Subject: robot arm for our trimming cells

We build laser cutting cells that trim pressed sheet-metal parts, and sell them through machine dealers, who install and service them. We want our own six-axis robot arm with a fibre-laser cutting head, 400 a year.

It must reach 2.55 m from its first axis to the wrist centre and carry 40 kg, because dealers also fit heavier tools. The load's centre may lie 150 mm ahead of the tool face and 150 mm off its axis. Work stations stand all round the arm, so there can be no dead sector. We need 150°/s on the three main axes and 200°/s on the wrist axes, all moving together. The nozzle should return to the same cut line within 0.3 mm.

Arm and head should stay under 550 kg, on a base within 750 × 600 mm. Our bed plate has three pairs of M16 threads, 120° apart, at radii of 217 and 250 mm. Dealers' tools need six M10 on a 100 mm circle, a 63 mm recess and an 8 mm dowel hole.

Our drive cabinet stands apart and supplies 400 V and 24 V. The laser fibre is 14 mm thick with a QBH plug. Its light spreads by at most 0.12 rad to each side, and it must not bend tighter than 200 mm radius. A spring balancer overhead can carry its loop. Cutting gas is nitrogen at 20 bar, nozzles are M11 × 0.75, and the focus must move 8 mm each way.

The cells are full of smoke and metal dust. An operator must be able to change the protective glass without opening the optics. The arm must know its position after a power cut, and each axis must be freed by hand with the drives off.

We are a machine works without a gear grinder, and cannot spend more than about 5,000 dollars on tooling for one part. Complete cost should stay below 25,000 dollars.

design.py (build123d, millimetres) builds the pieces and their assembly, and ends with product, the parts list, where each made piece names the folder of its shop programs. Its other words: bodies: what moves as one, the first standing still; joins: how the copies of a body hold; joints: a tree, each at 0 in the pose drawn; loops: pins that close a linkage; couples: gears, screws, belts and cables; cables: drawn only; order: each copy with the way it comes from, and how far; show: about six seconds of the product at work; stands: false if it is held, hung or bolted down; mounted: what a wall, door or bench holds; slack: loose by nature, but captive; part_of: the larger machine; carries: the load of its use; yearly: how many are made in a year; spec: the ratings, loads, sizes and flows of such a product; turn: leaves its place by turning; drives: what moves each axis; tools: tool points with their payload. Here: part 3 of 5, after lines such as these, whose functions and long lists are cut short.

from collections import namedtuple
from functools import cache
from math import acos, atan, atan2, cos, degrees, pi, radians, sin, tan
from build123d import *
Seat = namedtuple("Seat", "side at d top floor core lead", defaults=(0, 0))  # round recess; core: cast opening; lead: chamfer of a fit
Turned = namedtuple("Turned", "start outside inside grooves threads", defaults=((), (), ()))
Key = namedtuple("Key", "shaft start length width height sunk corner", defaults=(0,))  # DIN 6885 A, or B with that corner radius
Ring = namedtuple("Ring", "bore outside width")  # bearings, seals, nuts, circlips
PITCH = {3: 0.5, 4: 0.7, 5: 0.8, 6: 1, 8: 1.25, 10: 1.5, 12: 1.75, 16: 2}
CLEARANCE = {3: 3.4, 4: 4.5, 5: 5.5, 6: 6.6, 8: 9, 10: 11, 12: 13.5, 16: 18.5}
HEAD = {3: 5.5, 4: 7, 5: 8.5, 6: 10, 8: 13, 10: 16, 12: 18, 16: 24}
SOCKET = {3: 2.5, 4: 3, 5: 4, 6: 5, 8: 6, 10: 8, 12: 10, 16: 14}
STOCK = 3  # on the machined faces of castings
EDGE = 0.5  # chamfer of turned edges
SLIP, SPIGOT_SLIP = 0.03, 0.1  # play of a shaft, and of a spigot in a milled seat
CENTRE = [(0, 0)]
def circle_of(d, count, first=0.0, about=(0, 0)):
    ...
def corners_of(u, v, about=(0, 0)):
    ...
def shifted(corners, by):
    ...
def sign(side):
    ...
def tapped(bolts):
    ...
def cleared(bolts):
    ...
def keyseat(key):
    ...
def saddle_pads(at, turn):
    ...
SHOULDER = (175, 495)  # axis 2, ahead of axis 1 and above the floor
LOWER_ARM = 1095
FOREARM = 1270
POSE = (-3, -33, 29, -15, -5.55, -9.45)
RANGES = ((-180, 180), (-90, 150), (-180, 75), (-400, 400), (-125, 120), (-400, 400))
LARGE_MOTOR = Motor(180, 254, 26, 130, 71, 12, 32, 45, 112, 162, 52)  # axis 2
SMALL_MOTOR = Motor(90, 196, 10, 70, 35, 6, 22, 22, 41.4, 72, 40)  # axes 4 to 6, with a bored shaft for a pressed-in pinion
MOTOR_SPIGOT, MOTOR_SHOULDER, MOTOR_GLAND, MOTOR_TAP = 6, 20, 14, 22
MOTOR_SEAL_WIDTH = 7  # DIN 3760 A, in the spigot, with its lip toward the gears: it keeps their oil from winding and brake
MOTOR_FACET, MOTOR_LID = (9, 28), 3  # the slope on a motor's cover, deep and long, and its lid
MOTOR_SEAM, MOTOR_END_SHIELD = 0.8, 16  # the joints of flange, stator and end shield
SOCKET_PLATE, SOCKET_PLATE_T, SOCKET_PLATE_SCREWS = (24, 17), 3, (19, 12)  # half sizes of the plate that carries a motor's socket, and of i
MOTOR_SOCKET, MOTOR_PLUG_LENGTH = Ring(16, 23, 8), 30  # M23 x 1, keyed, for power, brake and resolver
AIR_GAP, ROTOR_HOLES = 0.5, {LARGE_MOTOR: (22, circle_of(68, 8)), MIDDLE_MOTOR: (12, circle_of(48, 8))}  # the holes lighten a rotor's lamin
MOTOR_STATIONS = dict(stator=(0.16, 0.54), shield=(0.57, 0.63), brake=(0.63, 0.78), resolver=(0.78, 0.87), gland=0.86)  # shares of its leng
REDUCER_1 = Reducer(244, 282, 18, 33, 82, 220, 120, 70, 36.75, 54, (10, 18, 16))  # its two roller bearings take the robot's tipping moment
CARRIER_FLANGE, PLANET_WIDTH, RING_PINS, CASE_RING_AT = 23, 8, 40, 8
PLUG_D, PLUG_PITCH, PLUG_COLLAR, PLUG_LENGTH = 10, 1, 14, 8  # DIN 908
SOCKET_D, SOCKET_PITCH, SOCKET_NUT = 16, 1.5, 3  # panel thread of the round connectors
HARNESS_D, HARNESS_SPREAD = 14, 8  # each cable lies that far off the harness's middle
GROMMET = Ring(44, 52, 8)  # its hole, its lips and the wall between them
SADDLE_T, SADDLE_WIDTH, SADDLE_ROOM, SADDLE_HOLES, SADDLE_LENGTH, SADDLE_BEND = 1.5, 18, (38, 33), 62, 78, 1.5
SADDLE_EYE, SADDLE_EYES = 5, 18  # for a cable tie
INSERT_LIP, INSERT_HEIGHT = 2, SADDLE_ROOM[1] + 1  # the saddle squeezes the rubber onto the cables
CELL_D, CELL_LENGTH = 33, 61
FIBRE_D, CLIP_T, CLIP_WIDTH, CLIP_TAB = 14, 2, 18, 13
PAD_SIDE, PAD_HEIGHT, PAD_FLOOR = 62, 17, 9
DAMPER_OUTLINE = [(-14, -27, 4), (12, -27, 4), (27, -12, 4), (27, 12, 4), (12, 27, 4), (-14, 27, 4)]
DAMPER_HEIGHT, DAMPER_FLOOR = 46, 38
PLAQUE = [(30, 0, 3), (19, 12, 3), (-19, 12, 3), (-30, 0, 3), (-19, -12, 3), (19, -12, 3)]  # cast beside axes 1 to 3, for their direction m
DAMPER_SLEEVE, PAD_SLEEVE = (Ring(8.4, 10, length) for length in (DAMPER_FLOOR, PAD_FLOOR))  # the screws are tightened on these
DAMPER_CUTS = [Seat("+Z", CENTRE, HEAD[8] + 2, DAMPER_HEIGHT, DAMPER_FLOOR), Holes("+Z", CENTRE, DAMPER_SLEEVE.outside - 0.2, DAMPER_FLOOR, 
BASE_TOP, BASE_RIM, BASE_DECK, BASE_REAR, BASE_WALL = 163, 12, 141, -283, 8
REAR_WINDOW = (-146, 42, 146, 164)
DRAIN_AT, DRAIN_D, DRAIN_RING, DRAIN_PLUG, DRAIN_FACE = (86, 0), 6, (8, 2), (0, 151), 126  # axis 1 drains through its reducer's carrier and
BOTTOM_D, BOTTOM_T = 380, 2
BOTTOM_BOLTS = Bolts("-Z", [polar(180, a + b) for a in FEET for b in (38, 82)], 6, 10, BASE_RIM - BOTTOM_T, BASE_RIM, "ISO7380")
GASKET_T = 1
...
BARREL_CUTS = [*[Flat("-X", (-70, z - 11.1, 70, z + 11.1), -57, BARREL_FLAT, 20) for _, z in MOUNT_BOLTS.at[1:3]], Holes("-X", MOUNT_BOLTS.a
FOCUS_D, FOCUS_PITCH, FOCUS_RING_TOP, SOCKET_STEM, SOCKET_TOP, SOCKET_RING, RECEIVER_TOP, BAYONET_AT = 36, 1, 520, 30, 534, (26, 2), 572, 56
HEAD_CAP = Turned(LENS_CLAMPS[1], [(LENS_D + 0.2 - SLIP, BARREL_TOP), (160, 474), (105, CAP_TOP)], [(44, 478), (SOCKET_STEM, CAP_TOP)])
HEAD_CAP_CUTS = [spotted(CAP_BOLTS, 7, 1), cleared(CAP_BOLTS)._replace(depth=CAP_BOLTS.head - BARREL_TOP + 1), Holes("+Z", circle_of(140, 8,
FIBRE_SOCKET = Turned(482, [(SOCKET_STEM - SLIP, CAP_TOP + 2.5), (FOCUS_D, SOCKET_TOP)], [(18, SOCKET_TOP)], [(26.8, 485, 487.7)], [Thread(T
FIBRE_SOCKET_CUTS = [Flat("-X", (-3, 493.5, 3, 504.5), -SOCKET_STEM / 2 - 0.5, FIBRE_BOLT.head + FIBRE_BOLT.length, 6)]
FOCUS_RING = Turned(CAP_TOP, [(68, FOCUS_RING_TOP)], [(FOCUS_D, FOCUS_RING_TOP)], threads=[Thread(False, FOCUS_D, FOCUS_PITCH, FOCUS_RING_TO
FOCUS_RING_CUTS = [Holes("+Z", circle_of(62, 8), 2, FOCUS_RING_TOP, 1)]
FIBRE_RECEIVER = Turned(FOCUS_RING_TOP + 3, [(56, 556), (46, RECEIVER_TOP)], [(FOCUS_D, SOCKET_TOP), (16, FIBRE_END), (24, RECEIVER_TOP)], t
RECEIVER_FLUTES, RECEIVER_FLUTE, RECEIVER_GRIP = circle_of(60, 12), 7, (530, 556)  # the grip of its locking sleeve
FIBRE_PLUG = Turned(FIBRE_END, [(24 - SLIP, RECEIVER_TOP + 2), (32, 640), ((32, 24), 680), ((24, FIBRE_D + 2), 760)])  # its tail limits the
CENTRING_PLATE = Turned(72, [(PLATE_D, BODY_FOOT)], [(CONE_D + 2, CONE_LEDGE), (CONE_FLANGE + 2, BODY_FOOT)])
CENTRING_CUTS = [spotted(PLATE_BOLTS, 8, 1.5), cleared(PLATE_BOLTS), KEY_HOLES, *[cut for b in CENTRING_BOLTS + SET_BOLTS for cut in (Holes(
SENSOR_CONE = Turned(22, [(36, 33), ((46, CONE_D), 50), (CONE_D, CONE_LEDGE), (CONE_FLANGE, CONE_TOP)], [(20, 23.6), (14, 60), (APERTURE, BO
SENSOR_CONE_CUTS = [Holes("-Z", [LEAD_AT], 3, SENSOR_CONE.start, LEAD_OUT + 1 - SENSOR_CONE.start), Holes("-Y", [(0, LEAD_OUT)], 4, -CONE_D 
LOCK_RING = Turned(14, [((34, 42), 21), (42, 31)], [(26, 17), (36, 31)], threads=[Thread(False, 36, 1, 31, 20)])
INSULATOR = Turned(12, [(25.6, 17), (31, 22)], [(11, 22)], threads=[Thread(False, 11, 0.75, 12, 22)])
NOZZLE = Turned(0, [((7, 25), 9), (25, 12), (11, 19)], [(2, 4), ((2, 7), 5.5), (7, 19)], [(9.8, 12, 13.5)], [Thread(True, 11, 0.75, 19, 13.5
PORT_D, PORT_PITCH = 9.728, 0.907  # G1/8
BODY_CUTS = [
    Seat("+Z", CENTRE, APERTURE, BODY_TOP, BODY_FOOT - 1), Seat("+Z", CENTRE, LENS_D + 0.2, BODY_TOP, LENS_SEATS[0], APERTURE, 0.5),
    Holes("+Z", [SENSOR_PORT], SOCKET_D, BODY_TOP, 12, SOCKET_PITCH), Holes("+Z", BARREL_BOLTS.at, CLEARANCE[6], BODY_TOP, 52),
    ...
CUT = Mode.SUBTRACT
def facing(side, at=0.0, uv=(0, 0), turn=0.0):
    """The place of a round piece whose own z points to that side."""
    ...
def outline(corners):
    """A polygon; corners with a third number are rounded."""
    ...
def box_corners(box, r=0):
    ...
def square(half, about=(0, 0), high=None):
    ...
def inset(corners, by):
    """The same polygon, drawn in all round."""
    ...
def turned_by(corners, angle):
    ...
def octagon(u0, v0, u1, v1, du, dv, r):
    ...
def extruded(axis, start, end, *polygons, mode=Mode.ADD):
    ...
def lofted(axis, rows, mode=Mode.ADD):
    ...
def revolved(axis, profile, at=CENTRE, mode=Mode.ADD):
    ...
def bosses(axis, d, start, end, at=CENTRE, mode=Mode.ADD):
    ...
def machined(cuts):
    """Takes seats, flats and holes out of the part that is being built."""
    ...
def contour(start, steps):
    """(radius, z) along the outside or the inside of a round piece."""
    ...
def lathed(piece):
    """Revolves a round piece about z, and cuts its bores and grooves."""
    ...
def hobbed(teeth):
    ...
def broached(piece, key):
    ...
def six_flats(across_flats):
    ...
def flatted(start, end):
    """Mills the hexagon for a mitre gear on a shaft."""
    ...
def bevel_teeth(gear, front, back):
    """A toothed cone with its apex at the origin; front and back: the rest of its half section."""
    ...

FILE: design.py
@cache
def frame_casting():
    with BuildPart() as eye:
        extruded("Y", -11, 11, LIFTING_EYE)
        extruded("Y", -11, 11, EYE_HOLE, mode=CUT)
        fillet(eye.edges().filter_by(Axis.Y, reverse=True), 2.5)
    with BuildPart() as plaque:
        extruded("Y", SKIRT_PLAQUE_FACE - 10, SKIRT_PLAQUE_FACE, shifted(PLAQUE, SKIRT_PLAQUE))
    with BuildPart() as frame:
        revolved("Z", FRAME_SKIRT)
        with Locations(Rot(0, 0, SKIRT_PLAQUE_TURN)):
            add(plaque.part)
        lofted("Z", [(z, box_corners(square(half, MOTOR_1_AT), 18)) for z, half in GEAR_CASE_ROWS])
        lofted("Y", [(y, inset(FRAME_WEB, by)) for y, by in FRAME_WEB_ROWS])
        lofted("Y", [(y, inset(CHIN, by)) for y, by in CHIN_ROWS])
        revolved("Y", FRAME_DISC, [SHOULDER])
        extruded("Y", 55, MOTOR_2_FACE + STOCK, box_corners(square(LARGE_MOTOR.side / 2 + 2, SHOULDER), 16))
        lofted("Y", [(-46, FRAME_CREST), (18, FRAME_CREST), (32, shifted(FRAME_CREST, (0, -18)))])
        extruded("Y", ARM_FOOT_FACE + 4, FRAME_SIDES[0] + 6, *FRAME_LUGS)
        extruded("X", *FRAME_RIB_SPAN, FRAME_RIB)
        add(eye.part)
        bosses("Y", 22, 20, FRAME_BOSS_FACE, FRAME_BOSS)
        at, face, turn = FRAME_SADDLE
        bosses("Y", 22, -110, face - STOCK, saddle_pads(at, turn))
        bosses("Z", CENTRE_SEAL.outside + 18, OIL_ROOF, WEB_FLOOR + 4)
        revolved("Y", OUTLET, [OUTLET_AT])
        bosses("Y", 28, 120, SKIRT_PLUG_FACE + 1, SKIRT_PLUG)
        bosses("Z", 26, OIL_ROOF, FILL_PLUG_FACE + 1, FILL_PLUG)
        extruded("Y", 4, 45, *[shifted(turned_by(box_corners((168, -16, 200, 16), 5), a), SHOULDER) for a in FRAME_NOTCHES], mode=CUT)
        revolved("Z", SKIRT_ROOM, mode=CUT)
        revolved("Z", [(0, 243.5), (38, 243.5, 8), (38, 320), (0, 320)], [MOTOR_1_AT], CUT)
        revolved("Y", DISC_ROOM, [SHOULDER], CUT)
        revolved("Y", MOTOR_2_BOSS, MOTOR_2_BOLTS.at)
        extruded("Y", -36, 24, WEB_ROOM, mode=CUT)
        bosses("Z", REDUCER_1.bore, OIL_ROOF, OUTLET_AT[1], mode=CUT)
        revolved("Y", OUTLET_ROOM, [OUTLET_AT], CUT)
        extruded("Z", 200, STOP_PIVOT + 25, box_corners(STOP_SOCKET, 18), mode=CUT)
        bosses("X", 28, PIVOT_FACE, 280, [PIVOT_AT], CUT)
    return frame.part


def make_frame():
    with BuildPart() as frame:
        add(frame_casting())
        machined(FRAME_CUTS)
    return frame.part


def arm_section(half, outer, inner, wall=0):
    side = [(0.62 * half, outer, 30), (half - 5, 0.79 * outer + 0.21 * inner, 30), (half, (outer + inner) / 2, 120), (half - 5, 0.21 * outer + 0.79 * inner, 30), (0.62 * half, inner, 30)]
    return inset(side + [(-x, y, r) for x, y, r in side[::-1]], wall)

@cache
def lower_arm_casting():
    pockets = ((FOOT_POCKET, FOOT_BOLTS.head - 4), (HEAD_POCKET, CROWN_BOLTS.head - 4))
    with BuildPart() as room:
        lofted("Z", [(min(max(z, 50), LOWER_ARM - 42), arm_section(*row, ARM_WALL)) for z, *row in ARM_ROWS])
        for about, r, floor in ARM_RELIEFS:
            bosses("Y", 2 * (r + ARM_WALL + 8), floor - ARM_WALL - 3, -60, [about], CUT)
        bosses("Y", 270, -176, -60, mode=CUT)
        bosses("Y", 192, -201, -60, [ARM_HEAD], CUT)
        extruded("Y", -280, -100, *[inset(pocket, -ARM_WALL) for pocket, _ in pockets], mode=CUT)
        revolved("Y", FOOT_ROOM)
        revolved("Y", HEAD_ROOM, [ARM_HEAD])
        lofted("Y", [(y, inset(box_corners(ARM_SLOT, 26), -by)) for y, by in ((-180, 0), *ARM_SLOT_FLARE)])
        extruded("Y", -150, -60, box_corners(ARM_WINDOW, 22))
    with BuildPart() as arm:
        lofted("Z", [(z, arm_section(*row)) for z, *row in ARM_ROWS])
        for about, r, floor in ARM_RELIEFS:
            revolved("Y", [(0, floor), (r, floor, 6), (r + 12, floor + 60), (0, floor + 60)], [about], CUT)
        revolved("Y", ARM_FOOT)
        revolved("Y", ARM_CROWN, [ARM_HEAD])
        lofted("Y", [(y, [(-r, -r, r - 1), (r, -r, r - 1), (r, 60), (-r, 60)]) for y, r in FOOT_DOME])
        lofted("Y", [(y, shifted([(-r, -38), (r, -38), (r, r, r - 1), (-r, r, r - 1)], ARM_HEAD)) for y, r in HEAD_DOME])
        for ((x, z), face), (_, _, floor), way in zip(DAMPER_SEATS, ARM_RELIEFS, (1, -1)):  # the dampers' pad, and the rib that backs them
            extruded("Y", floor - 4, face, box_corners((-x - 26, z - 27, x + 26, z + 27), 14))
            back = x + DAMPER_OUTLINE[0][0]
            extruded("X", -back, back, [(floor - 4, z - way * 24), (face + DAMPER_HEIGHT - 2, z - way * 22, 5), (face + DAMPER_HEIGHT - 2, z + way * 44, 8), (floor + 22, z + way * 54), (floor - 4, z + way * 40)])
        for at, face, turn in ARM_SADDLES:
            bosses("Y", 22, face - STOCK, face + 10, saddle_pads(at, turn))
        for x, z, face in ARM_BOSSES:
            revolved("Y", [(0, face), (14, face, 2), (18, face + 10), (0, face + 10)], [(x, z), (-x, z)])
        extruded("X", ARM_PAD_FACE - 8, ARM_PAD_FACE, box_corners(square(PAD_SIDE / 2 + 1, ARM_PAD_AT), 8))
        extruded("Y", ARM_PLAQUE_FACE - 4, ARM_PLAQUE_FACE, shifted(PLAQUE, ARM_PLAQUE))
        for pocket, floor in pockets:
            extruded("Y", -280, floor, pocket, mode=CUT)
        add(room.part, mode=CUT)
    return arm.part


def make_lower_arm():
    with BuildPart() as arm:
        add(lower_arm_casting())
        machined(ARM_CUTS)
    return arm.part


@cache
def elbow_skin(wall=0):
    """The elbow's outer body, or the room inside a wall of that thickness."""
    middle, half = (ELBOW_ROWS[-1][0] + ELBOW_ROWS[0][0]) / 2, (ELBOW_ROWS[-1][0] - ELBOW_ROWS[0][0]) / 2
    with BuildPart() as skin:
        lofted("Y", [(y - wall * ((y - middle) / half) ** 5, inset([(front - 8, bottom, 24), (front, top - 5, 12), (rear + 52, top, 58), (rear, 192, 150), (rear, 94, 140), (rear + 76, bottom, 48)], wall))
                     for y, front, top, rear, bottom in ELBOW_ROWS])
    return skin.part


@cache
def elbow_housing_casting():
    with BuildPart() as room:
        add(elbow_skin(ELBOW_WALL))
        for span in ELBOW_WEB_SPANS:
            extruded("Y", *span, ELBOW_WEB, mode=CUT)
    with BuildPart() as housing:
        add(elbow_skin())
        lofted("X", [(x, shifted(corners, AXIS_4)) for x, corners in ((102, GEARBOX_ROOT), (146, GEARBOX_OUTLINE), (NOSE_JOINT + STOCK, GEARBOX_OUTLINE))])
        lofted("X", [(112, inset(box_corners(GLAND_PLATE, 8), -8)), (GLAND_FACE + STOCK, inset(box_corners(GLAND_PLATE, 8), -2))])
        lofted("X", [(x, box_corners(box, 4)) for x, box in FRONT_RIB])
        add(room.part, mode=CUT)
        extruded("Z", -200, 400, COVER_PLAN, mode=CUT)
        extruded("X", MOTOR_WALL + 7, GEAR_WALL + 4, shifted(inset(GEARBOX_ROOT, 1.5), AXIS_4))
        extruded("X", MOTOR_WALL - STOCK, GEAR_WALL - 4, *[shifted(box_corners(square(46, at), 25), AXIS_4) for at in WRIST_MOTORS])
        revolved("Y", ELBOW_RING)
        extruded("Y", LUG_FACE, -88, ELBOW_LUG)
        extruded("Y", LUG_ROOT_FACE, -88, LUG_ROOT)
        extruded("Y", LUG_RIB_FACE, -88, *[box_corners(rib, 5) for rib in LUG_RIBS])
        bosses("Y", 28, -96, -78, ELBOW_BOSSES)
        extruded("Y", ELBOW_PLAQUE_FACE + 4, ELBOW_PLAQUE_FACE, shifted(PLAQUE, ELBOW_PLAQUE))
        bosses("Y", 26, 196, 216, SIDE_BOSSES)
        extruded("X", ELBOW_SEAM, ELBOW_SEAM + 20, *[box_corners((y - 14, z - 8.5, y + 8, z + 8.5), 6) for y, z in LID_GROOVES])
        for side, at, face in ELBOW_PLUGS:
            bosses(side, 22, sign(side) * 80, face + sign(side) * 2, [at])
        extruded("X", LID_BOLTS[1].face, LID_BOLTS[1].face + 22, *[box_corners((-80, z - 10, y + 10, z + 10), 6) for y, z in LID_BOLTS[1].at])
        revolved("Y", RING_ROOM, mode=CUT)
        extruded("X", GEAR_WALL, NOSE_JOINT + 10, shifted(GEARBOX_ROOM, AXIS_4), mode=CUT)
        extruded("X", 105, GLAND_FACE + 10, box_corners(GLAND_WINDOW, 20), mode=CUT)
    return housing.part


def make_elbow_housing():
    with BuildPart() as housing:
        add(elbow_housing_casting())
        machined(ELBOW_CUTS)
        with Locations(LID_SLANT):
            machined([tapped(LID_BOLTS[0])])
    return housing.part


@cache
def elbow_cover_casting():
    side, rear = LID_BOLTS
    grooves = [(box_corners((y - 8, z - 8, 280, z + 8), 7), -10 if z < 100 else 46) for y, z in LID_GROOVES]  # the ways to the screws, and where they end
    with BuildPart() as room:
        add(elbow_skin(ELBOW_COVER_WALL))
        lofted("Y", [(y - ELBOW_COVER_WALL, inset(corners, ELBOW_COVER_WALL)) for y, corners in BULGE_ROWS])
        for groove, end in grooves:
            extruded("X", end - ELBOW_COVER_WALL, ELBOW_SEAM + 5, inset(groove, -ELBOW_COVER_WALL), mode=CUT)
        bosses("X", 24, -200, rear.face, rear.at, CUT)
    with BuildPart() as cover:
        add(elbow_skin())
        lofted("Y", BULGE_ROWS)
        add(room.part, mode=CUT)
        extruded("Z", -200, 400, shifted(COVER_PLAN, (0, SEAM_GAP)), mode=Mode.INTERSECT)
        for groove, end in grooves:
            extruded("X", end, ELBOW_SEAM - 12, groove, mode=CUT)
        with Locations(LID_SLANT):
            bosses("X", 12, side.head - 15, side.head, side.at, CUT)
        bosses("X", 14, -200, rear.head, rear.at, CUT)
    return cover.part


def make_elbow_cover():
    with BuildPart() as cover:
        add(elbow_cover_casting())
        machined(ELBOW_COVER_CUTS)
        with Locations(LID_SLANT):
            machined([cleared(LID_BOLTS[0])])
    return cover.part


@cache
def gearbox_nose_casting():
    with BuildPart() as nose:
        lofted("X", [(NOSE_JOINT - STOCK, GEARBOX_OUTLINE), (208, inset(GEARBOX_OUTLINE, 1)), (245, NOSE_FRONT)])
        extruded("X", NOSE_BOLTS.head + 2, 260, *[shifted(turned_by(NOSE_NICHE, a), at) for at, a in zip(NOSE_BOLTS.at, NOSE_NICHE_TURNS)], mode=CUT)
        extruded("X", NOSE_BOLTS.head + 2, 260, JACK_NICHE, mode=CUT)
        revolved("X", NOSE_CONE)
        lofted("X", NOSE_BLEND)
        bosses("X", 26, 215, NOSE_PLUG_FACE + 1, NOSE_PLUGS)
        bosses("X", 17, 210, BRACKET_FACE + STOCK, BRACKET_BOLTS.at)
        lofted("X", [(NOSE_JOINT - STOCK, GEARBOX_ROOM), *((x, NOSE_ROOM) for x in NOSE_ROOM_ROWS), (NOSE_WALL, inset(NOSE_ROOM, NOSE_WALL - NOSE_ROOM_ROWS[1]))], CUT)
        bosses("X", PLUG_D + 2, NOSE_JOINT, NOSE_WALL, NOSE_PLUGS, CUT)
        revolved("X", NOSE_CORE, mode=CUT)
    return nose.part


def make_gearbox_nose():
    with BuildPart() as nose:
        add(gearbox_nose_casting())
        machined(NOSE_CUTS)
    return nose.part


@cache
def forearm_tube_casting():
    with BuildPart() as tube:
        revolved("X", TUBE_SHELL)
        lofted("X", [(x, octagon(*square(WRIST_FLANGE[0][0] * share, high=WRIST_FLANGE[1][1] * share), 22, 22, r)) for x, r, share in TUBE_FLARE])
        for way in (1, -1):
            lofted("Y", [(way * y, box_corners(box, box[3] - 1)) for y, box in TUBE_PANEL])
        bosses("X", 15, TUBE_FLARE[0][0], FOREARM + CORNER_BOLTS.head, CORNER_BOLTS.at, CUT)
        extruded("Y", -30, 30, *map(box_corners, TUBE_FLATS), mode=CUT)
        extruded("X", SHAFT_KEEPER_FACE, TUBE_END + 10, GEAR_ROOM, mode=CUT)
        bosses("X", SHAFT_KEEPER_PAD, SHAFT_KEEPER_FACE, SHAFT_KEEPER_FACE + STOCK)
        revolved("X", TUBE_ROOM, mode=CUT)
    return tube.part


def make_forearm_tube():
    with BuildPart() as tube:
        add(forearm_tube_casting())
        machined(TUBE_CUTS)
    return tube.part


@cache
def wrist_housing_casting():
    neck = [(x, octagon(-y, -z, y, z, c, c, 14)) for x, y, z, c in WRIST_NECK]
    with BuildPart() as room:
        extruded("X", WRIST_WALL + 16, -94, octagon(-62, -55, 62, 55, 14, 14, 8))
        bosses("X", PINION_BEARING.outside + 16, WRIST_WALL, -80, CHEEK_SHAFTS, CUT)
        extruded("X", CAST_WALL - 2, WRIST_WALL + 20, *[box_corners((-18, z, 18, z + 16), 7) for z in (-37, 21)])
        extruded("Y", -80, 80, *[box_corners(square(16, (x - 6, z * 1.13)), 9) for x, z in WRIST_CROSS_HOLES], mode=CUT)
        extruded("X", WRIST_JOINT - 10, CAST_WALL, GEAR_ROOM)
        bosses("X", 30, CAST_WALL, -58, CHEEK_SHAFTS)
    with BuildPart() as sweep:  # the tool flange's room at the ends of axis 5
        revolved("Z", [(0, 104), (26, 106), (48, 112), (66, 122), (66, 160), (0, 160)])
    with BuildPart() as housing:
        revolved("Y", WRIST_SHELL)
        lofted("X", neck)
        extruded("X", WRIST_JOINT - STOCK, WRIST_BOLTS.head, WRIST_FLANGE)
        lofted("X", [(x, box_corners(square(y, high=z), 10)) for x, y, z in WRIST_HAUNCH])
        extruded("Y", 40, WRIST_PAD_FACE, box_corners(WRIST_PAD, 12))
        lofted("Y", [(y, box_corners(box)) for y, box in WRIST_RIB])
        extruded("Y", CHEEK_DIMPLE_FLOOR, CAP_SEAT + STOCK, box_corners(CHEEK_DIMPLE, 5), mode=CUT)
        extruded("Y", -40, GEAR_PAD_FACE, GEAR_PAD)
        bosses("Y", 20, -73, 73, WRIST_CROSS_HOLES)
        for y0, z0, y1, z1, x in SYNC_PADS:
            extruded("Y", y0, y1, [(60, z0), (x - 10, z0, 4), (x, z0 / 3, 20), (x, z1 / 3, 20), (x - 10, z1, 4), (60, z1)])
        extruded("Y", -SLOT, SLOT, WRIST_SLOT, mode=CUT)
        bosses("Y", TILT_SEAL.outside + 4, -SLOT, SLOT, mode=CUT)
        with Locations(*[Rot(0, 90 + a, 0) for a in RANGES[4]]):
            add(sweep.part, mode=CUT)
        revolved("X", WRIST_SCREW_WAY, WRIST_BOLTS.at + CORNER_BOLTS.at, CUT)
        revolved("Y", WRIST_ROOM, mode=CUT)
        add(room.part, mode=CUT)
    return housing.part


def make_wrist_housing():
    with BuildPart() as housing:
        add(wrist_housing_casting())
        machined(WRIST_CUTS)
    return housing.part


def tilt_core():
    revolved("X", TILT_ROOM, mode=CUT)
    revolved("Z", TILT_MOUTH, mode=CUT)
    extruded("Z", 0, TILT_GATE_TOP, octagon(*TILT_GATE, 11, 11, 5), mode=CUT)


def tilting_body_casting():
    outside = [(r + STOCK, z + (STOCK if z > 0 else -STOCK)) for r, z in contour(TILT_BODY.start, TILT_BLANK)]
    with BuildPart() as body:
        revolved("Z", [(0, outside[0][1]), *[(r, z, 3) for r, z in outside], (0, outside[-1][1])])
        tilt_core()
    return body.part


def make_tilting_body():
    with BuildPart() as body:
        lathed(TILT_BODY)
        tilt_core()
        machined(TILT_CUTS)
    return body.part


# ================================================================ gears and shafts
def make_centre_wheel():
    with BuildPart() as wheel:
        lathed(CENTRE_WHEEL)
        machined(CENTRE_WHEEL_CUTS)
        hobbed(CENTRE_TEETH)
    return wheel.part


def make_centre_tube():
    with BuildPart() as tube:
        lathed(CENTRE_TUBE)
        machined(CENTRE_TUBE_CUTS)
    return tube.part


def make_tube_liner():
    with BuildPart() as liner:
        lathed(TUBE_LINER)
    return liner.part


def make_axis_1_pinion():
    with BuildPart() as pinion:
        lathed(PINION_1)
        broached(PINION_1, PINION_1_KEY)
        hobbed(PINION_1_TEETH)
    return pinion.part


def make_axis_4_pinion():
    with BuildPart() as pinion:
        lathed(PINION_4)
        machined(PINION_CUTS)
        hobbed(PINION_4_TEETH)
    return pinion.part


def make_axis_5_pinion():
    with BuildPart() as pinion:
        lathed(PINION_5)
        machined(PINION_CUTS)
        hobbed(PINION_5_TEETH)
    return pinion.part


def make_axis_6_pinion():
    with BuildPart() as pinion:
        lathed(PINION_6)
        machined(PINION_CUTS)
        hobbed(PINION_6_TEETH)
    return pinion.part


def make_layshaft():
    with BuildPart() as shaft:
        lathed(LAYSHAFT)
        machined([keyseat(LAY_KEY)])
        hobbed(LAYSHAFT_TEETH)
    return shaft.part


def make_lay_wheel():
    with BuildPart() as wheel:
        lathed(LAY_WHEEL)
        broached(LAY_WHEEL, LAY_KEY)
        hobbed(LAY_WHEEL_TEETH)
    return wheel.part


def make_axis_4_wheel():
    with BuildPart() as wheel:
        lathed(WHEEL_4)
        machined(WHEEL_4_CUTS)
        broached(WHEEL_4, SPINDLE_KEY)
        hobbed(WHEEL_4_TEETH)
    return wheel.part


def make_axis_5_wheel():
    with BuildPart() as wheel:
        lathed(WHEEL_5)
        machined(WHEEL_5_CUTS)
        broached(WHEEL_5, SHAFT_5_KEYS[0])
        hobbed(WHEEL_5_TEETH)
    return wheel.part


def make_axis_6_wheel():
    with BuildPart() as wheel:
        lathed(WHEEL_6)
        machined(WHEEL_6_CUTS)
        broached(WHEEL_6, SHAFT_6_KEYS[0])
        hobbed(WHEEL_6_TEETH)
    return wheel.part


def make_forearm_spindle():
    with BuildPart() as spindle:
        lathed(FOREARM_SPINDLE)
        machined(SPINDLE_CUTS)
    return spindle.part


def make_forearm_spacer():
    with BuildPart() as spacer:
        lathed(FOREARM_SPACER)
    return spacer.part


def make_outer_shaft():
    with BuildPart() as shaft:
        lathed(OUTER_SHAFT)
        machined(map(keyseat, SHAFT_5_KEYS))
    return shaft.part


def make_inner_shaft():
    with BuildPart() as shaft:
        lathed(INNER_SHAFT)
        machined(map(keyseat, SHAFT_6_KEYS))
    return shaft.part


def make_outer_shaft_gear():
    with BuildPart() as gear:
        lathed(OUTER_SHAFT_GEAR)
        broached(OUTER_SHAFT_GEAR, SHAFT_5_KEYS[1])
        hobbed(SHAFT_5_TEETH)
    return gear.part

def make_inner_shaft_gear():
    with BuildPart() as gear:
        lathed(INNER_SHAFT_GEAR)
        broached(INNER_SHAFT_GEAR, SHAFT_6_KEYS[1])
        hobbed(SHAFT_6_TEETH)
    return gear.part


def make_cheek_gear():
    with BuildPart() as gear:
        lathed(CHEEK_GEAR)
        broached(CHEEK_GEAR, CHEEK_KEY)
        hobbed(CHEEK_TEETH)
    return gear.part


def make_pinion_sleeve():
    with BuildPart() as sleeve:
        lathed(PINION_SLEEVE)
    return sleeve.part


def make_idler_shaft():
    with BuildPart() as shaft:
        lathed(IDLER_SHAFT)
        flatted(MITRE_FRONT, HUB_BEARING_AT)
        machined(IDLER_CUTS)
    return shaft.part


def make_flange_spindle():
    with BuildPart() as spindle:
        lathed(FLANGE_SPINDLE)
        flatted(-MITRE_BACK, -MITRE_SHOULDER)
        machined(FLANGE_SPINDLE_CUTS)
    return spindle.part


def make_tool_flange():
    with BuildPart() as flange:
        lathed(TOOL_FLANGE)
        machined(TOOL_FLANGE_CUTS)
    return flange.part


def make_wrist_cover():
    with BuildPart() as cover:
        lathed(WRIST_COVER)
        machined(WRIST_COVER_CUTS)
    return cover.part


def make_bearing_cap():
    with BuildPart() as cap:
        lathed(BEARING_CAP)
        machined(BEARING_CAP_CUTS)
    return cap.part


def make_support_cap():
    with BuildPart() as cap:
        lathed(SUPPORT_CAP)
    return cap.part


def make_stop_pin():
    with BuildPart() as pin:
        lathed(STOP_PIN)
        machined(STOP_PIN_CUTS)
    return pin.part


# ================================================================ plates, brackets, dampers and boards
def pierce(d, at):
    with Locations(*at):
        Circle(d / 2, mode=CUT)


def make_bottom_plate():
    with BuildPart() as plate:
        with BuildSketch():
            Circle(BOTTOM_D / 2)
            pierce(CLEARANCE[BOTTOM_BOLTS.d], BOTTOM_BOLTS.at)
        extrude(amount=BOTTOM_T)
    return plate.part


def connector_plate_blank():
    with BuildPart() as plate:
        with BuildSketch():
            add(outline(box_corners(PANEL, 8)))
            with Locations(POWER_AT):
                RectangleRounded(*POWER_CUTOUT, 3, mode=CUT)
            pierce(CLEARANCE[PANEL_BOLTS.d], PANEL_BOLTS.at)
            pierce(BUTTON_D + 1, shifted(BUTTONS, BRAKE_BOARD_AT))
            pierce(SOCKET_D + 0.2, PANEL_SOCKETS)
        extrude(amount=PANEL_T)
    return plate.part


def make_connector_plate():
    with BuildPart() as plate:
        add(connector_plate_blank())
        machined([*PANEL_CUTS, PANEL_SPOT])
    return plate.part


def make_base_gasket():
    with BuildPart() as gasket:
        with BuildSketch():
            add(outline(box_corners(HOOD_FLANGE, 18)))
            add(outline(box_corners(REAR_WINDOW, 12)), mode=CUT)
            pierce(CLEARANCE[HOOD_BOLTS.d], HOOD_BOLTS.at)
        extrude(amount=GASKET_T)
    return gasket.part


def guard_outline():
    add(outline(box_corners(GUARD, 6)))
    pierce(CLEARANCE[GUARD_BOLTS.d], GUARD_BOLTS.at)


def make_button_guard():
    with BuildPart() as guard:
        with BuildSketch():
            guard_outline()
        extrude(amount=GUARD_T)
    return guard.part


def make_guard_gasket():
    with BuildPart() as gasket:
        with BuildSketch():
            guard_outline()
            pierce(BUTTON_D + 3, shifted(BUTTONS, BRAKE_BOARD_AT))
        extrude(amount=GASKET_T)
    return gasket.part


def keeper_outline(ring, holes, screw):
    Circle(ring.outside / 2)
    SlotCenterPoint((0, 0), holes[1], KEEPER_EAR)
    pierce(ring.bore, CENTRE)
    pierce(CLEARANCE[screw], holes)


def make_keeper_plate():
    with BuildPart() as plate:
        with BuildSketch():
            keeper_outline(KEEPER, KEEPER_HOLES, KEEPER_BOLTS.d)
        extrude(amount=KEEPER.width)
    return plate.part


def make_shaft_keeper():
    with BuildPart() as plate:
        with BuildSketch():
            keeper_outline(SHAFT_KEEPER, SHAFT_KEEPER_BOLTS.at, SHAFT_KEEPER_BOLTS.d)
        extrude(amount=SHAFT_KEEPER.width)
    return plate.part


def make_crown_shim():
    with BuildPart() as shim:
        with BuildSketch():
            Circle(CROWN_SHIM.outside / 2)
            pierce(CROWN_SHIM.bore, CENTRE)
            pierce(CLEARANCE[RIM_BOLTS.d], RIM_BOLTS.at)
        extrude(amount=CROWN_SHIM.width)
    return shim.part


def gland_plate_blank():
    with BuildPart() as plate:
        with BuildSketch():
            add(outline(box_corners(GLAND_PLATE, 8)))
            pierce(GROMMET.bore, [GLAND_AT])
        extrude(amount=GROMMET.width)
    return plate.part


def make_gland_plate():
    with BuildPart() as plate:
        add(gland_plate_blank())
        machined(GLAND_CUTS)
    return plate.part


def harness_bracket_blank():
    with BuildPart() as bracket:
        with BuildSketch():
            add(outline(BRACKET_OUTLINE))
            pierce(CLEARANCE[BRACKET_BOLTS.d], BRACKET_BOLTS.at + BRACKET_HOLES)
        extrude(amount=BRACKET_T)
    return bracket.part


def make_harness_bracket():
    with BuildPart() as bracket:
        add(harness_bracket_blank())
        machined(BRACKET_CUTS)
    return bracket.part


def make_saddle():
    (wide, high), t, r = SADDLE_ROOM, SADDLE_T, SADDLE_BEND
    half = [(wide / 2, high, r), (wide / 2, 0, r + t), (SADDLE_LENGTH / 2, 0), (SADDLE_LENGTH / 2, t), (wide / 2 + t, t, r), (wide / 2 + t, high + t, r + t)]
    with BuildPart() as saddle:
        extruded("Y", -SADDLE_WIDTH / 2, SADDLE_WIDTH / 2, half + [(-x, *rest) for x, *rest in half[::-1]])
        with GridLocations(SADDLE_HOLES, 0, 2, 1):
            Hole(CLEARANCE[6] / 2)
        with GridLocations(SADDLE_EYES, 0, 2, 1):
            Hole(SADDLE_EYE / 2)
    return saddle.part


def make_damper():
    with BuildPart() as damper:
        extrude(outline(DAMPER_OUTLINE), DAMPER_HEIGHT)
        machined(DAMPER_CUTS)
    return damper.part


def make_cable_pad():
    foot = box_corners(square(PAD_SIDE / 2), 8)
    with BuildPart() as pad:
        lofted("Z", [(0, foot), (PAD_FLOOR + 2, inset(foot, 1)), (PAD_HEIGHT, inset(foot, 14))])
        with Locations((0, 0, PAD_HEIGHT)):
            CounterBoreHole(PAD_SLEEVE.outside / 2 - 0.1, HEAD[8] / 2 + 1, PAD_HEIGHT - PAD_FLOOR)
    return pad.part


def make_brake_release_board():
    with BuildPart() as board:
        with BuildSketch():
            Rectangle(*BRAKE_BOARD)
            pierce(BOARD_HOLE, BRAKE_BOARD_HOLES)
            pierce(BUTTON_PIN_HOLE, [(x, y + pin) for x, y in BUTTONS for pin in BUTTON_PINS])
        extrude(amount=BOARD_T)
    return board.part


def make_measuring_board():
    with BuildPart() as board:
        with BuildSketch():
            Rectangle(*MEASURING_BOARD)
            pierce(BOARD_HOLE, MEASURING_BOARD_HOLES)
        extrude(amount=BOARD_T)
    return board.part


# ================================================================ cutting head
def make_head_adapter():
    with BuildPart() as adapter:
        lathed(HEAD_ADAPTER)
        with BuildSketch(Plane.XY.offset(ADAPTER_DISC)):
            Circle(HEAD_ADAPTER.outside[-1][0])
            add(outline(box_corners(ADAPTER_BLOCK, 4)), mode=CUT)
        extrude(amount=ADAPTER_TOP - ADAPTER_DISC, mode=CUT)
        machined(ADAPTER_CUTS)
    return adapter.part


def make_head_body():
    with BuildPart() as body:
        extruded("Z", BODY_FOOT, BODY_TOP, BODY_OUTLINE)
        machined(BODY_CUTS)
    return body.part


def make_window_drawer():
    with BuildPart() as drawer:
        extruded("Z", 0, DRAWER_T, DRAWER_OUTLINE)
        extruded("X", DRAWER_BACK, DRAWER_BOLTS.head, box_corners(DRAWER_FRONT, 4))
        machined(DRAWER_CUTS)
    return drawer.part


def make_head_barrel():
    with BuildPart() as barrel:
        lathed(HEAD_BARREL)
        machined(BARREL_CUTS)
    return barrel.part


def make_stop_ring():
    with BuildPart() as ring:
        lathed(STOP_RING)
    return ring.part


def make_head_cap():
    with BuildPart() as cap:
        lathed(HEAD_CAP)
        machined(HEAD_CAP_CUTS)
    return cap.part


def make_fibre_socket():
    with BuildPart() as socket:
        lathed(FIBRE_SOCKET)
        machined(FIBRE_SOCKET_CUTS)
    return socket.part


def make_focus_ring():
    with BuildPart() as ring:
        lathed(FOCUS_RING)
        machined(FOCUS_RING_CUTS)
    return ring.part


def make_centring_plate():
    with BuildPart() as plate:
        lathed(CENTRING_PLATE)
        machined(CENTRING_CUTS)
    return plate.part


def make_sensor_cone():
    with BuildPart() as cone:
        lathed(SENSOR_CONE)
        machined(SENSOR_CONE_CUTS)
    return cone.part


def make_lock_ring():
    with BuildPart() as ring:
        lathed(LOCK_RING)
    return ring.part


def make_nozzle():
    with BuildPart() as nozzle:
        lathed(NOZZLE)
    return nozzle.part


# ================================================================ bought units
def sleeve(bore, outside, start, end, mode=Mode.ADD):
    revolved("Z", box_corners((bore / 2, start, outside / 2, end)), mode=mode)


@cache
def make_ring(ring, start=0):
    with BuildPart() as part:
        sleeve(ring.bore, ring.outside, start, start + ring.width)
    return part.part


def station(motor, name):
    return [round(share * motor.length) for share in MOTOR_STATIONS[name]]


def motor_bearing(motor):
    return Ring(motor.shaft + 6, motor.shaft + 6 + motor.side // 5, min(motor.flange - 2, 15))


def motor_bearing_places(motor):
    return [Pos(0, 0, 2), Pos(0, 0, station(motor, "shield")[1] - motor_bearing(motor).width)]


def motor_seal(motor):
    return Ring(motor_bearing(motor).bore, motor.seal, MOTOR_SEAL_WIDTH)


def screw_ways(motor):
    """The notches along a motor's corners, in which the key reaches its four screws."""
    near = motor.pitch - HEAD[motor.screw] / 2 - 2
    return [turned_by([(near, near, HEAD[motor.screw] / 2 + 2), (motor.side, near), (motor.side, motor.side), (near, motor.side)], 90 * k) for k in range(4)]


def seamed(shape, z):
    extruded("Z", z - MOTOR_SEAM, z, inset(shape, -1), mode=CUT)
    extruded("Z", z - MOTOR_SEAM, z, inset(shape, MOTOR_SEAM))


@cache
def make_motor_housing(motor):
    half, bearing, (shield, back), end = motor.side / 2, motor_bearing(motor), station(motor, "shield"), station(motor, "brake")[1]
    with BuildPart() as housing:
        shape = octagon(*square(half), half / 8, half / 8, 3)
        extruded("Z", 0, end, shape)
        for z in (motor.flange + 1, end - MOTOR_END_SHIELD):
            seamed(shape, z)
        extruded("Z", motor.flange, end, *screw_ways(motor), mode=CUT)
        bosses("Z", CLEARANCE[motor.screw], 0, motor.flange, corners_of(motor.pitch, motor.pitch), CUT)
        bosses("Z", motor.pilot - SLIP, -MOTOR_SPIGOT, 0)
        sleeve(motor.pilot - 3.2, motor.pilot + 2, -4.4, -1.6, CUT)
        if motor is LARGE_MOTOR:  # cooling grooves
            extruded("Z", motor.flange + 4, end - 22, *[turned_by(box_corners((half - 3, v - 1.3, half + 1, v + 1.3)), turn) for turn in (0, 90, 180, 270) for v in (-39, -33, -27, -21, 21, 27, 33, 39)], mode=CUT)
        sleeve(0, motor.stator, motor.flange, shield, CUT)
        sleeve(0, 0.7 * motor.side, back, end, CUT)
        sleeve(0, bearing.outside, 2, back, CUT)
        sleeve(0, bearing.bore + 0.2, -MOTOR_SPIGOT, 2, CUT)
        sleeve(0, motor.seal, -MOTOR_SPIGOT, MOTOR_SEAL_WIDTH - MOTOR_SPIGOT, CUT)
    return housing.part


@cache
def make_motor_cover(motor):
    half, start, gland = motor.side / 2, station(motor, "brake")[1], round(MOTOR_STATIONS["gland"] * motor.length)
    corner = motor.side - 2 * motor.pitch + HEAD[motor.screw] * 0.8
    shape, seam, (deep, long) = octagon(*square(half), corner, corner, 5), motor.length - MOTOR_LID, MOTOR_FACET
    with BuildPart() as cover:
        extruded("Z", start, motor.length, shape)
        chamfer(cover.edges().group_by(Axis.Z)[0] + cover.edges().group_by(Axis.Z)[-1], 1.2)
        seamed(shape, seam)
        extruded("Y", -half, half, [(-half, motor.length - long), (deep - half, motor.length), (-half, motor.length)], mode=CUT)
        bosses("Z", deep, motor.length - long + 4, motor.length, [(6 - half, v * half) for v in (-0.4, 0.4)], CUT)
        bosses("Z", half / 10, motor.length, motor.length + 3, [(deep + 7 - half, 0), *(c[:2] for c in inset(shape, half / 11) if c[0] > deep - half)])
        if motor is not SMALL_MOTOR:
            extruded("X", half - 1, half + SOCKET_PLATE_T, box_corners(square(SOCKET_PLATE[0], (0, gland), SOCKET_PLATE[1]), 5))
            bosses("X", HEAD[3], half, half + SOCKET_PLATE_T + 2, corners_of(*SOCKET_PLATE_SCREWS, (0, gland)))
        bosses("X", 26, half - 1, half + MOTOR_GLAND - MOTOR_SOCKET.width, [(0, gland)])
        bosses("X", MOTOR_SOCKET.outside, half, half + MOTOR_GLAND, [(0, gland)])
        extruded("Z", start, motor.length - 4, [(max(x, deep + 4 - half), y, r) for x, y, r in inset(shape, 4)], mode=CUT)
        bosses("X", MOTOR_SOCKET.bore, half + 4, half + MOTOR_GLAND, [(0, gland)], CUT)
        extruded("X", half + 4, half + MOTOR_GLAND - 1, box_corners(square(1, (MOTOR_SOCKET.bore / 2, gland))))  # the socket's key
    return cover.part


def socket_place(motor):
    return facing("+X", motor.side / 2 + MOTOR_GLAND, (0, round(MOTOR_STATIONS["gland"] * motor.length)))


@cache
def make_motor_plug():
    deep = MOTOR_SOCKET.width - 1
    with BuildPart() as plug:
        lathed(Turned(-deep, [(27, 6), (23, 24), ((21, 17), MOTOR_PLUG_LENGTH)], [(MOTOR_SOCKET.outside, 0), (0, 12), (HARNESS_D, MOTOR_PLUG_LENGTH)], [(21, 14, 16)]))
        lathed(Turned(-deep, [(MOTOR_SOCKET.bore - 0.2, 1)]))
        extruded("Z", -deep, 0, box_corners(square(1.2, (MOTOR_SOCKET.bore / 2, 0))), mode=CUT)
    return plug.part


def make_breakout():
    with BuildPart() as block:
        extruded("X", BREAKOUT_BOLTS.head, GLAND_FACE - 11, box_corners(BREAKOUT, 6))
        bosses("X", 9, GLAND_FACE - 11, GLAND_FACE, BREAKOUT_BOLTS.at)
        machined([cleared(BREAKOUT_BOLTS)])
    return block.part


def make_motor_winding(motor):
    start, end = station(motor, "stator")
    return make_ring(Ring(motor.rotor + 2 * AIR_GAP, motor.stator, end - start), start)


def make_motor_brake(motor):
    start, end = station(motor, "brake")
    return make_ring(Ring(motor.shaft + 0.2, 0.7 * motor.side, end - start), start)


def make_motor_resolver(motor):
    start, end = station(motor, "resolver")
    return make_ring(Ring(motor.shaft + 0.6, 52, end - start), start)


def motor_key(motor):
    return Key(motor.shaft, -motor.reach + 1, 22, *((10, 8, 5) if motor.shaft > 30 else (8, 7, 4)))


@cache
def make_motor_rotor(motor):
    key = motor_key(motor)
    with BuildPart() as rotor:
        sleeve(0, motor.shaft, -motor.reach, station(motor, "resolver")[1])
        chamfer(rotor.edges().sort_by(Axis.Z)[0], EDGE)
        sleeve(0, motor_bearing(motor).bore, -MOTOR_SPIGOT if motor is SMALL_MOTOR else -MOTOR_SHOULDER, station(motor, "shield")[1] - 0.5)
        sleeve(0, motor.rotor, *station(motor, "stator"))
        if motor is SMALL_MOTOR:
            machined([Seat("-Z", CENTRE, PINION_SHANK, -motor.reach, PINION_SUNK - motor.reach, lead=EDGE)])
            bosses("X", PINION_PIN, -20, 20, [(0, MOTOR_WALL - PINION_PIN_AT)], CUT)
        else:
            with Locations(key_place(key)):
                add(make_key(key))
            sleeve(0, 8, -motor.reach, -motor.reach + MOTOR_TAP, CUT)
            d, at = ROTOR_HOLES[motor]
            bosses("Z", d, *station(motor, "stator"), at, CUT)
    return rotor.part


def motor_threads(motor):
    socket = thread(True, MOTOR_SOCKET.outside, 1, *((socket_place(motor) * Pos(0, 0, z)).position for z in (0, -MOTOR_SOCKET.width)))
    shaft = thread(False, 8, PITCH[8], (0, 0, -motor.reach), (0, 0, MOTOR_TAP - motor.reach))
    return {"cover": [socket], "rotor": [] if motor is SMALL_MOTOR else [shaft]}


def reducer_layers(reducer):
    """Where the discs start and end, and where the planets start."""
    at, _, width = reducer.bearing
    return at + width + 1, reducer.length - PLANET_WIDTH - width - 5, reducer.length - PLANET_WIDTH - 2


def cranks(reducer):
    return circle_of((reducer.carrier + reducer.bore) / 2, 3)


def posts(reducer):
    return circle_of(0.56 * reducer.carrier + 0.4 * reducer.bore, 3, 60)


def on_reducer(bolts, about=(0, 0)):
    return [(u - about[0], about[1] - v) for u, v in bolts.at]


def make_reducer_case(reducer, bolts, about=(0, 0)):
    start, end, _ = reducer_layers(reducer)
    with BuildPart() as case:
        lathed(Turned(2, [(reducer.body, reducer.flange_from), (reducer.flange, reducer.flange_to), (reducer.body - SPIGOT_SLIP, reducer.length)], [(reducer.carrier + 0.2, reducer.length)]))
        sleeve(reducer.body - 4.8, reducer.body + 2, reducer.flange_to + CASE_RING_AT - 1.8, reducer.flange_to + CASE_RING_AT + 1.8, CUT)
        with BuildSketch(Plane.XY.offset(start)):  # the ring of pins
            Circle(reducer.carrier / 2 + 2)
            Circle(reducer.carrier / 2 - 3, mode=CUT)
            with PolarLocations(reducer.carrier / 2 - 3, RING_PINS):
                Circle(3)
        extrude(amount=end - start)
        bosses("Z", CLEARANCE[bolts.d], reducer.flange_from, reducer.flange_to, on_reducer(bolts, about), CUT)
        bosses("Z", HEAD[bolts.d] + 1, reducer.flange_from - 1, reducer.flange_to - abs(bolts.head - bolts.face), on_reducer(bolts, about), CUT)
    return case.part


def make_reducer_carrier(reducer, bolts, about=(0, 0)):
    (start, end, planets), (shoulder, height, _) = reducer_layers(reducer), reducer.bearing
    with BuildPart() as carrier:
        lathed(Turned(-5, [(reducer.pilot - SPIGOT_SLIP, 0), (reducer.carrier, shoulder), (reducer.carrier - 2 * height, start)], [(reducer.pilot - 16, CARRIER_RECESS), (reducer.bore, start)]))
        bosses("Z", 0.16 * reducer.carrier, start, end, posts(reducer))
        sleeve(reducer.sun + 0.2, reducer.carrier - 2 * height, end, planets)
        bosses("Z", 0.1 * reducer.carrier, CARRIER_FLANGE - 8, planets, cranks(reducer), CUT)
        bosses("Z", bolts.d, 0, CARRIER_FLANGE - 3, on_reducer(bolts, about), CUT)
        if reducer.bore:
            bosses("Z", CENTRE_TUBE_BOLTS.d, CARRIER_RECESS, CARRIER_RECESS + 10, CENTRE_TUBE_BOLTS.at, CUT)
            bosses("Z", DRAIN_D, 0, start, [DRAIN_AT], CUT)
    return carrier.part


def carrier_threads(bolts, about=(0, 0)):
    return [thread(False, bolts.d, PITCH[bolts.d], (*p, 0), (*p, CARRIER_FLANGE - 3)) for p in on_reducer(bolts, about)]


@cache
def make_reducer_disc(reducer):
    start, end, _ = reducer_layers(reducer)
    with BuildPart() as disc:
        with BuildSketch():
            Circle(reducer.carrier / 2 - 6.3)  # to the root of its 39 lobes
            pierce(0.16 * reducer.carrier + 6, posts(reducer))
            pierce(0.15 * reducer.carrier, cranks(reducer))
            pierce(reducer.sun + 8, CENTRE)
        extrude(amount=(end - start - 1) / 2)
    return disc.part


@cache
def make_reducer_crank(reducer):
    start, end, planets = reducer_layers(reducer)
    with BuildPart() as crank:
        sleeve(0, 0.1 * reducer.carrier, CARRIER_FLANGE - 8, planets)
        sleeve(0, 0.15 * reducer.carrier, start, end)
        sleeve(0, (reducer.carrier + reducer.bore) / 2 - reducer.sun - 0.4, planets, planets + PLANET_WIDTH)
    return crank.part


def make_main_bearing(reducer):
    _, height, width = reducer.bearing
    return make_ring(Ring(reducer.carrier - 2 * height, reducer.carrier + 0.1, width))


def reducer_places(reducer, part):
    start, end, _ = reducer_layers(reducer)
    return {"discs": [Pos(0, 0, start), Pos(0, 0, (start + end + 1) / 2)], "cranks": [Pos(*p) for p in cranks(reducer)], "bearings": [Pos(0, 0, reducer.bearing[0]), Pos(0, 0, end + 1)]}[part]


def make_input_hub():
    top, plate = CENTRE_TEETH.start - BASE_TOP, reducer_layers(REDUCER_1)[1]
    with BuildPart() as hub:
        lathed(Turned(plate - 4, [(REDUCER_1.sun + 6, plate - 0.1), (REDUCER_1.sun, REDUCER_1.length - 1), (104, top), (CENTRE_WHEEL.inside[0][0] - SLIP, top + 8)], [(REDUCER_1.bore, top + 8)]))
        bosses("Z", WHEEL_BOLTS.d, top - 12, top, WHEEL_BOLTS.at, CUT)
    return hub.part

def input_gear(reducer, motor, face):
    """In the motor's coordinates; face: from the reducer's output face to the motor's."""
    return Turned(reducer_layers(reducer)[2] - face, [(reducer.sun, -motor.reach - 3), (motor.shaft + 16, -MOTOR_SHOULDER)], [(CLEARANCE[8], -motor.reach - 0.5), (motor.shaft, -MOTOR_SHOULDER)])


def make_input_gear(gear, motor):
    with BuildPart() as part:
        lathed(gear)
        broached(gear._replace(start=-motor.reach), motor_key(motor))
    return part.part


@cache
def make_bevel_pinion():
    with BuildPart() as pinion:
        bevel_teeth(BEVEL_PINION, [(0, 46.5)], [(10, 68.5), (0, 68.5)])
        lathed(BEVEL_SHANK)
        machined([keyseat(CHEEK_KEY)])
    return pinion.part


@cache
def make_crown_wheel():
    web, back, hub, heads = (y - CHEEK_OFFSET for y in (CROWN_WEB, CROWN_BACK, CROWN_HUB, RIM_BOLTS.head))
    with BuildPart() as wheel:
        bevel_teeth(CROWN_WHEEL, [(CROWN_BORE / 2, web), (44.5, web)], [(65, back), (33.5, back), (33.5, hub), (CROWN_BORE / 2, hub)])
        bosses("Z", CLEARANCE[6], web, hub, RIM_BOLTS.at, CUT)
        bosses("Z", HEAD[6] + 1, heads, hub, RIM_BOLTS.at, CUT)
    return wheel.part


@cache
def make_mitre_gear():
    with BuildPart() as gear:
        bevel_teeth(MITRE, [(0, MITRE_FRONT), (17, MITRE_FRONT), (19, 25.4)], [(30, MITRE_BACK), (0, MITRE_BACK)])
        hexagon(MITRE_FLATS, MITRE_FRONT, MITRE_BACK, CUT)
    return gear.part


@cache
def make_inner_ring(bearing):
    """With its row of balls or rollers."""
    r, h, w = bearing.bore / 2, (bearing.outside - bearing.bore) / 2, bearing.width
    with BuildPart() as ring:
        revolved("Z", [(r + a * h, b * w) for a, b in ((0, 0.05), (0.05, 0), (0.3, 0), (0.3, 0.25), (0.7, 0.25), (0.8, 0.5), (0.7, 0.75), (0.3, 0.75), (0.3, 1), (0.05, 1), (0, 0.95))])
    return ring.part


@cache
def make_outer_ring(bearing):
    r, h, w = bearing.bore / 2, (bearing.outside - bearing.bore) / 2, bearing.width
    with BuildPart() as ring:
        revolved("Z", [(r + a * h + 0.04 * (a < 0.9), b * w) for a, b in ((1, 0.05), (0.95, 0), (0.7, 0), (0.7, 0.25), (0.8, 0.5), (0.7, 0.75), (0.7, 1), (0.95, 1), (1, 0.95))])
    return ring.part


def make_roller_inner_ring():
    """The raceway, with its one rib and the cone on which the rollers run up."""
    ring, row = LAY_ROLLER, LAY_ROLLER_ROW
    rib = (ring.width - row.width) / 2
    with BuildPart() as inner:
        lathed(Turned(0, [(LAY_ROLLER_RIB, rib - EDGE), ((LAY_ROLLER_RIB, LAY_ROLLER_RIB - 2 * EDGE), rib), (row.bore, ring.width - rib), ((row.bore, row.bore - rib), ring.width)], [(ring.bore, ring.width)]))
    return inner.part


def make_roller_outer_ring():
    """With its row of rollers."""
    ring, row = LAY_ROLLER, LAY_ROLLER_ROW
    rib = (ring.width - row.width) / 2
    with BuildPart() as outer:
        lathed(Turned(0, [(ring.outside, ring.width)], [(row.outside, rib), (row.bore + 0.05, ring.width - rib), (row.outside, ring.width)]))
    return outer.part


@cache
def make_shaft_seal(seal):
    r, h, w = seal.bore / 2, (seal.outside - seal.bore) / 2, seal.width
    case = [(0.93, 0), (1, 0.1), (1, 0.9), (0.93, 1), (0.72, 1), (0.72, 0.28)]
    lip = [(0.3, 0.28), (0.42, 0.66), (0.3, 0.95), (0.23, 0.95), (0, 0.76), (0, 0.68), (0.2, 0.28), (0.22, 0)]
    with BuildPart() as part:
        revolved("Z", [(r + a * h, b * w) for a, b in case] + [(r + a * w, b * w) for a, b in lip])
    return part.part


@cache
def make_shaft_bush():
    with BuildPart() as bush:
        lathed(Turned(0, [(SHAFT_BUSH.outside + BUSH_GRIP, SHAFT_BUSH.width)], [(SHAFT_BUSH.bore + BUSH_PLAY, SHAFT_BUSH.width)]))
    return bush.part


def make_end_cap():
    with BuildPart() as cap:
        lathed(Turned(0, [(END_CAP.outside, END_CAP.width)], [(END_CAP.bore, END_CAP.width - 2), (0, END_CAP.width)]))
    return cap.part


@cache
def make_o_ring(bore, cord):
    with BuildPart() as ring:
        Torus((bore + cord) / 2, cord / 2)
    return ring.part


@cache
def make_slotted_nut(nut):
    with BuildPart() as part:
        lathed(Turned(0, [((0.4 * nut.bore + 0.6 * nut.outside, nut.outside), nut.width / 3), (nut.outside, nut.width)], [(nut.bore, nut.width)]))
        with PolarLocations(nut.outside / 2, 4):
            Box(4, nut.outside / 8, 2 * nut.width, mode=CUT)
    return part.part


@cache
def make_circlip(clip):
    with BuildPart() as part:
        sleeve(clip.bore, clip.outside, 0, clip.width)
        with Locations((-clip.outside / 2, 0)):
            Box(clip.outside, 3, 3 * clip.width, mode=CUT)
    return part.part


def key_place(key):
    return facing("+X", key.shaft / 2 - key.sunk, (0, key.start + key.length / 2))


def make_key(key):
    with BuildPart() as part:
        with BuildSketch():
            if key.corner:
                RectangleRounded(key.width, key.length, key.corner)
            else:
                SlotOverall(key.length, key.width, rotation=90)
        extrude(amount=key.height)
    return part.part


@cache
def make_dowel(d, length):
    with BuildPart() as pin:
        lathed(Turned(0, [(d, length)]))
    return pin.part


@cache
def make_spring_pin(d, length):
    with BuildPart() as pin:
        sleeve(0.6 * d, d, 0, length)
        extruded("Z", 0, length, box_corners((0, -0.15, d, 0.15)), mode=CUT)
    return pin.part


def hexagon(flats, start, end, mode=Mode.ADD):
    extruded("Z", start, end, six_flats(flats), mode=mode)


@cache
def make_screw(kind, d, length):
    button = kind == "ISO7380"
    top = 0.55 * d if button else d
    head = [(0.875 * d, 0), (0.875 * d, 0.15 * d), (0.7 * d, top, 0.5 * d)] if button else [(HEAD[d] / 2, 0), (HEAD[d] / 2, 0.9 * d), (HEAD[d] / 2 - 0.1 * d, d)]
    with BuildPart() as screw:
        revolved("Z", [(0, -length), (d / 2 - 0.5, -length), (d / 2, 0.5 - length), (d / 2, 0), *head, (0, top)])
        hexagon(0.65 * d if button else SOCKET[d], 0.45 * top, top, CUT)
    return screw.part


@cache
def make_set_screw(d, length):
    with BuildPart() as screw:
        lathed(Turned(-length, [(d, 0)]))
        hexagon(d / 2, -d, 0, CUT)
    return screw.part


@cache
def make_thumb_screw(d, length):
    with BuildPart() as screw:
        lathed(Turned(-length, [(d, 0), (4 * d, 3.5)]))
    return screw.part


def make_pivot_screw():
    top = PIVOT_SCREW.outside[-1][1]
    with BuildPart() as screw:
        lathed(PIVOT_SCREW)
        hexagon(8, top - 6, top, CUT)
    return screw.part


def screws(place, *patterns):
    return [place * facing(b.side, b.head, p) * make_screw(b.kind, b.d, b.length) for b in patterns for p in b.at]


@cache
def make_oil_plug():
    with BuildPart() as plug:
        lathed(Turned(-PLUG_LENGTH, [(PLUG_D, 0), (PLUG_COLLAR, 3)]))
        hexagon(5, -2, 3, CUT)
    return plug.part


@cache
def make_standoff(length):
    with BuildPart() as standoff:
        hexagon(5.5, 0, length)
        sleeve(0, 3, -PANEL_T, 0)
        sleeve(0, 3, length - 7, length, CUT)
    return standoff.part


@cache
def make_round_socket():
    with BuildPart() as socket:
        lathed(Turned(-8, [(SOCKET_D, 0), (15, 14)], [(8, -3), (0, 5), (11, 14)]))
        hexagon(19, 0, 4)
    return socket.part


def make_socket_nut():
    with BuildPart() as nut:
        hexagon(19, 0, SOCKET_NUT)
        sleeve(0, SOCKET_D, 0, SOCKET_NUT, CUT)
    return nut.part


def make_power_connector():
    wide, high = POWER_CUTOUT
    with BuildPart() as connector:
        with BuildSketch():
            RectangleRounded(*POWER_FLANGE, 5)
            pierce(CLEARANCE[POWER_BOLTS.d], on_reducer(POWER_BOLTS, POWER_AT))
        extrude(amount=4)
        extruded("Z", 4, 29, box_corners(square(wide / 2 + 3, high=high / 2 + 3), 5))
        extruded("Z", POWER_BOLTS.face - POWER_BACK, 0, box_corners(square(wide / 2 - 2, high=high / 2 - 1), 3))
        extruded("Z", 10, 29, box_corners(square(wide / 2 - 1, high=high / 2 - 1), 3), mode=CUT)
        bosses("Z", 2.5, 10, 22, [(9 * i - 31.5, 9 * j - 9) for i in range(8) for j in range(3)])
    return connector.part


@cache
def make_push_button():
    with BuildPart() as button:
        Box(*BUTTON_BODY, align=(Align.CENTER, Align.CENTER, Align.MIN))
        lathed(Turned(BUTTON_BODY[2], [(4, BUTTON_BODY[2] + 2), (BUTTON_D, BRAKE_STANDOFF + PANEL_T - BUTTON_SUNK)]))
    return button.part


def make_backup_cell():
    with BuildPart() as cell:
        lathed(Turned(-CELL_LENGTH / 2, [(CELL_D, CELL_LENGTH / 2)]))
    return cell.part


@cache
def make_grommet(cables):
    hole, lip, w = GROMMET.bore / 2, GROMMET.outside / 2, GROMMET.width
    with BuildPart() as grommet:
        revolved("Z", [(0, -w - 3), (hole - 1, -w - 3), (hole + 1.5, -w), (hole, -w), (hole, 0), (lip, 0), (lip, 3, 2), (0, 3)])
        with GridLocations(2 * HARNESS_SPREAD, 2 * HARNESS_SPREAD, cables // 2, 2):
            Hole(HARNESS_D / 2)
    return grommet.part


@cache
def make_saddle_insert():
    (wide, high), half = SADDLE_ROOM, SADDLE_WIDTH / 2
    arch = lambda over, top: [(-wide / 2 - over, 0), (wide / 2 + over, 0), (wide / 2 + over, top, 3), (-wide / 2 - over, top, 3)]
    with BuildPart() as insert:
        extruded("Y", -half, half, arch(0, INSERT_HEIGHT))
        for way in (1, -1):
            extruded("Y", way * half, way * (half + INSERT_LIP), arch(SADDLE_T, high + SADDLE_T))
        bosses("Y", HARNESS_D, -SADDLE_WIDTH, SADDLE_WIDTH, circle_of(2 * HARNESS_SPREAD, 2, about=(0, INSERT_HEIGHT / 2)), CUT)
    return insert.part


@cache
def make_loop_clip(d, screw):
    reach, half = d / 2 + CLIP_TAB, CLIP_WIDTH / 2
    with BuildPart() as clip:
        extruded("Z", 0, CLIP_T, [(-half, -half, 6), (reach, -half), (reach, half), (-half, half, 6)])
        bosses("Y", d + 2 * CLIP_T - 0.2, -half, half, [(reach, d / 2 + CLIP_T)])
        bosses("Y", d, -half, half, [(reach, d / 2 + CLIP_T)], CUT)
        Hole(CLEARANCE[screw] / 2)
    return clip.part


@cache
def make_push_in_fitting():
    with BuildPart() as fitting:
        lathed(Turned(-6, [(PORT_D, 0), (12, 17), (10, 20)]))
        hexagon(13, 0, 6)
        revolved("Z", [(0, -6), (2, -6), (2, 4), (3, 4), (3, 20), (0, 20)], mode=CUT)
    return fitting.part


@cache
def make_drawer_seal():
    with BuildPart() as seal:
        extruded("X", BODY_FRONT, DRAWER_BACK, box_corners(DRAWER_FRONT, 4))
        extruded("X", BODY_FRONT, DRAWER_BACK, box_corners(DRAWER_MOUTH, 9), mode=CUT)
        bosses("X", CLEARANCE[DRAWER_BOLTS.d], BODY_FRONT, DRAWER_BACK, DRAWER_BOLTS.at, CUT)
    return seal.part


def make_lens(focal):
    top, rim = (0, lens_thickness(focal)), (LENS_CLEAR / 2, LENS_EDGE)
    with BuildPart() as lens:
        with BuildSketch(Plane.XZ):
            with BuildLine():
                Polyline(top, (0, 0), (LENS_D / 2, 0), (LENS_D / 2, LENS_EDGE), rim)
                RadiusArc(top, rim, lens_curve(focal))
            make_face()
        revolve(axis=Axis.Z)
    return lens.part


def make_insulator():
    with BuildPart() as ring:
        lathed(INSULATOR)
    return ring.part


def make_fibre_receiver():
    with BuildPart() as receiver:
        lathed(FIBRE_RECEIVER)
        bosses("Z", RECEIVER_FLUTE, *RECEIVER_GRIP, RECEIVER_FLUTES, CUT)
        sleeve(0, 31, BAYONET_AT - 2.5, BAYONET_AT + 2, CUT)
        extruded("Z", BAYONET_AT, RECEIVER_TOP, box_corners(square(2.3, high=15.3)), mode=CUT)
    return receiver.part


def make_fibre_plug():
    with BuildPart() as plug:
        lathed(FIBRE_PLUG)
        bosses("X", 4, -15, 15, [(0, BAYONET_AT)])
    return plug.part


def thread(male, d, pitch, start, end):
    return {"male": male, "d": d, "pitch": pitch, "from": list(start), "to": list(end)}


# ================================================================ places
def meshed(wheel, pinion, toward, wheel_turn=0.0):
    """How far a pinion that lies in that direction is turned, to stand in mesh."""
    return toward + 180 + (180 + (toward - wheel_turn) * wheel.count) / pinion.count


def in_groove(groove):
    return Pos(0, 0, sum(groove[1:]) / 2)


BASE = Rot(0, 0, 180)
FRAME = BASE * Rot(0, 0, POSE[0])
ARM = FRAME * Pos(SHOULDER[0], 0, SHOULDER[1]) * Rot(0, POSE[1], 0)
ELBOW = ARM * Pos(0, 0, LOWER_ARM) * Rot(0, POSE[2], 0)
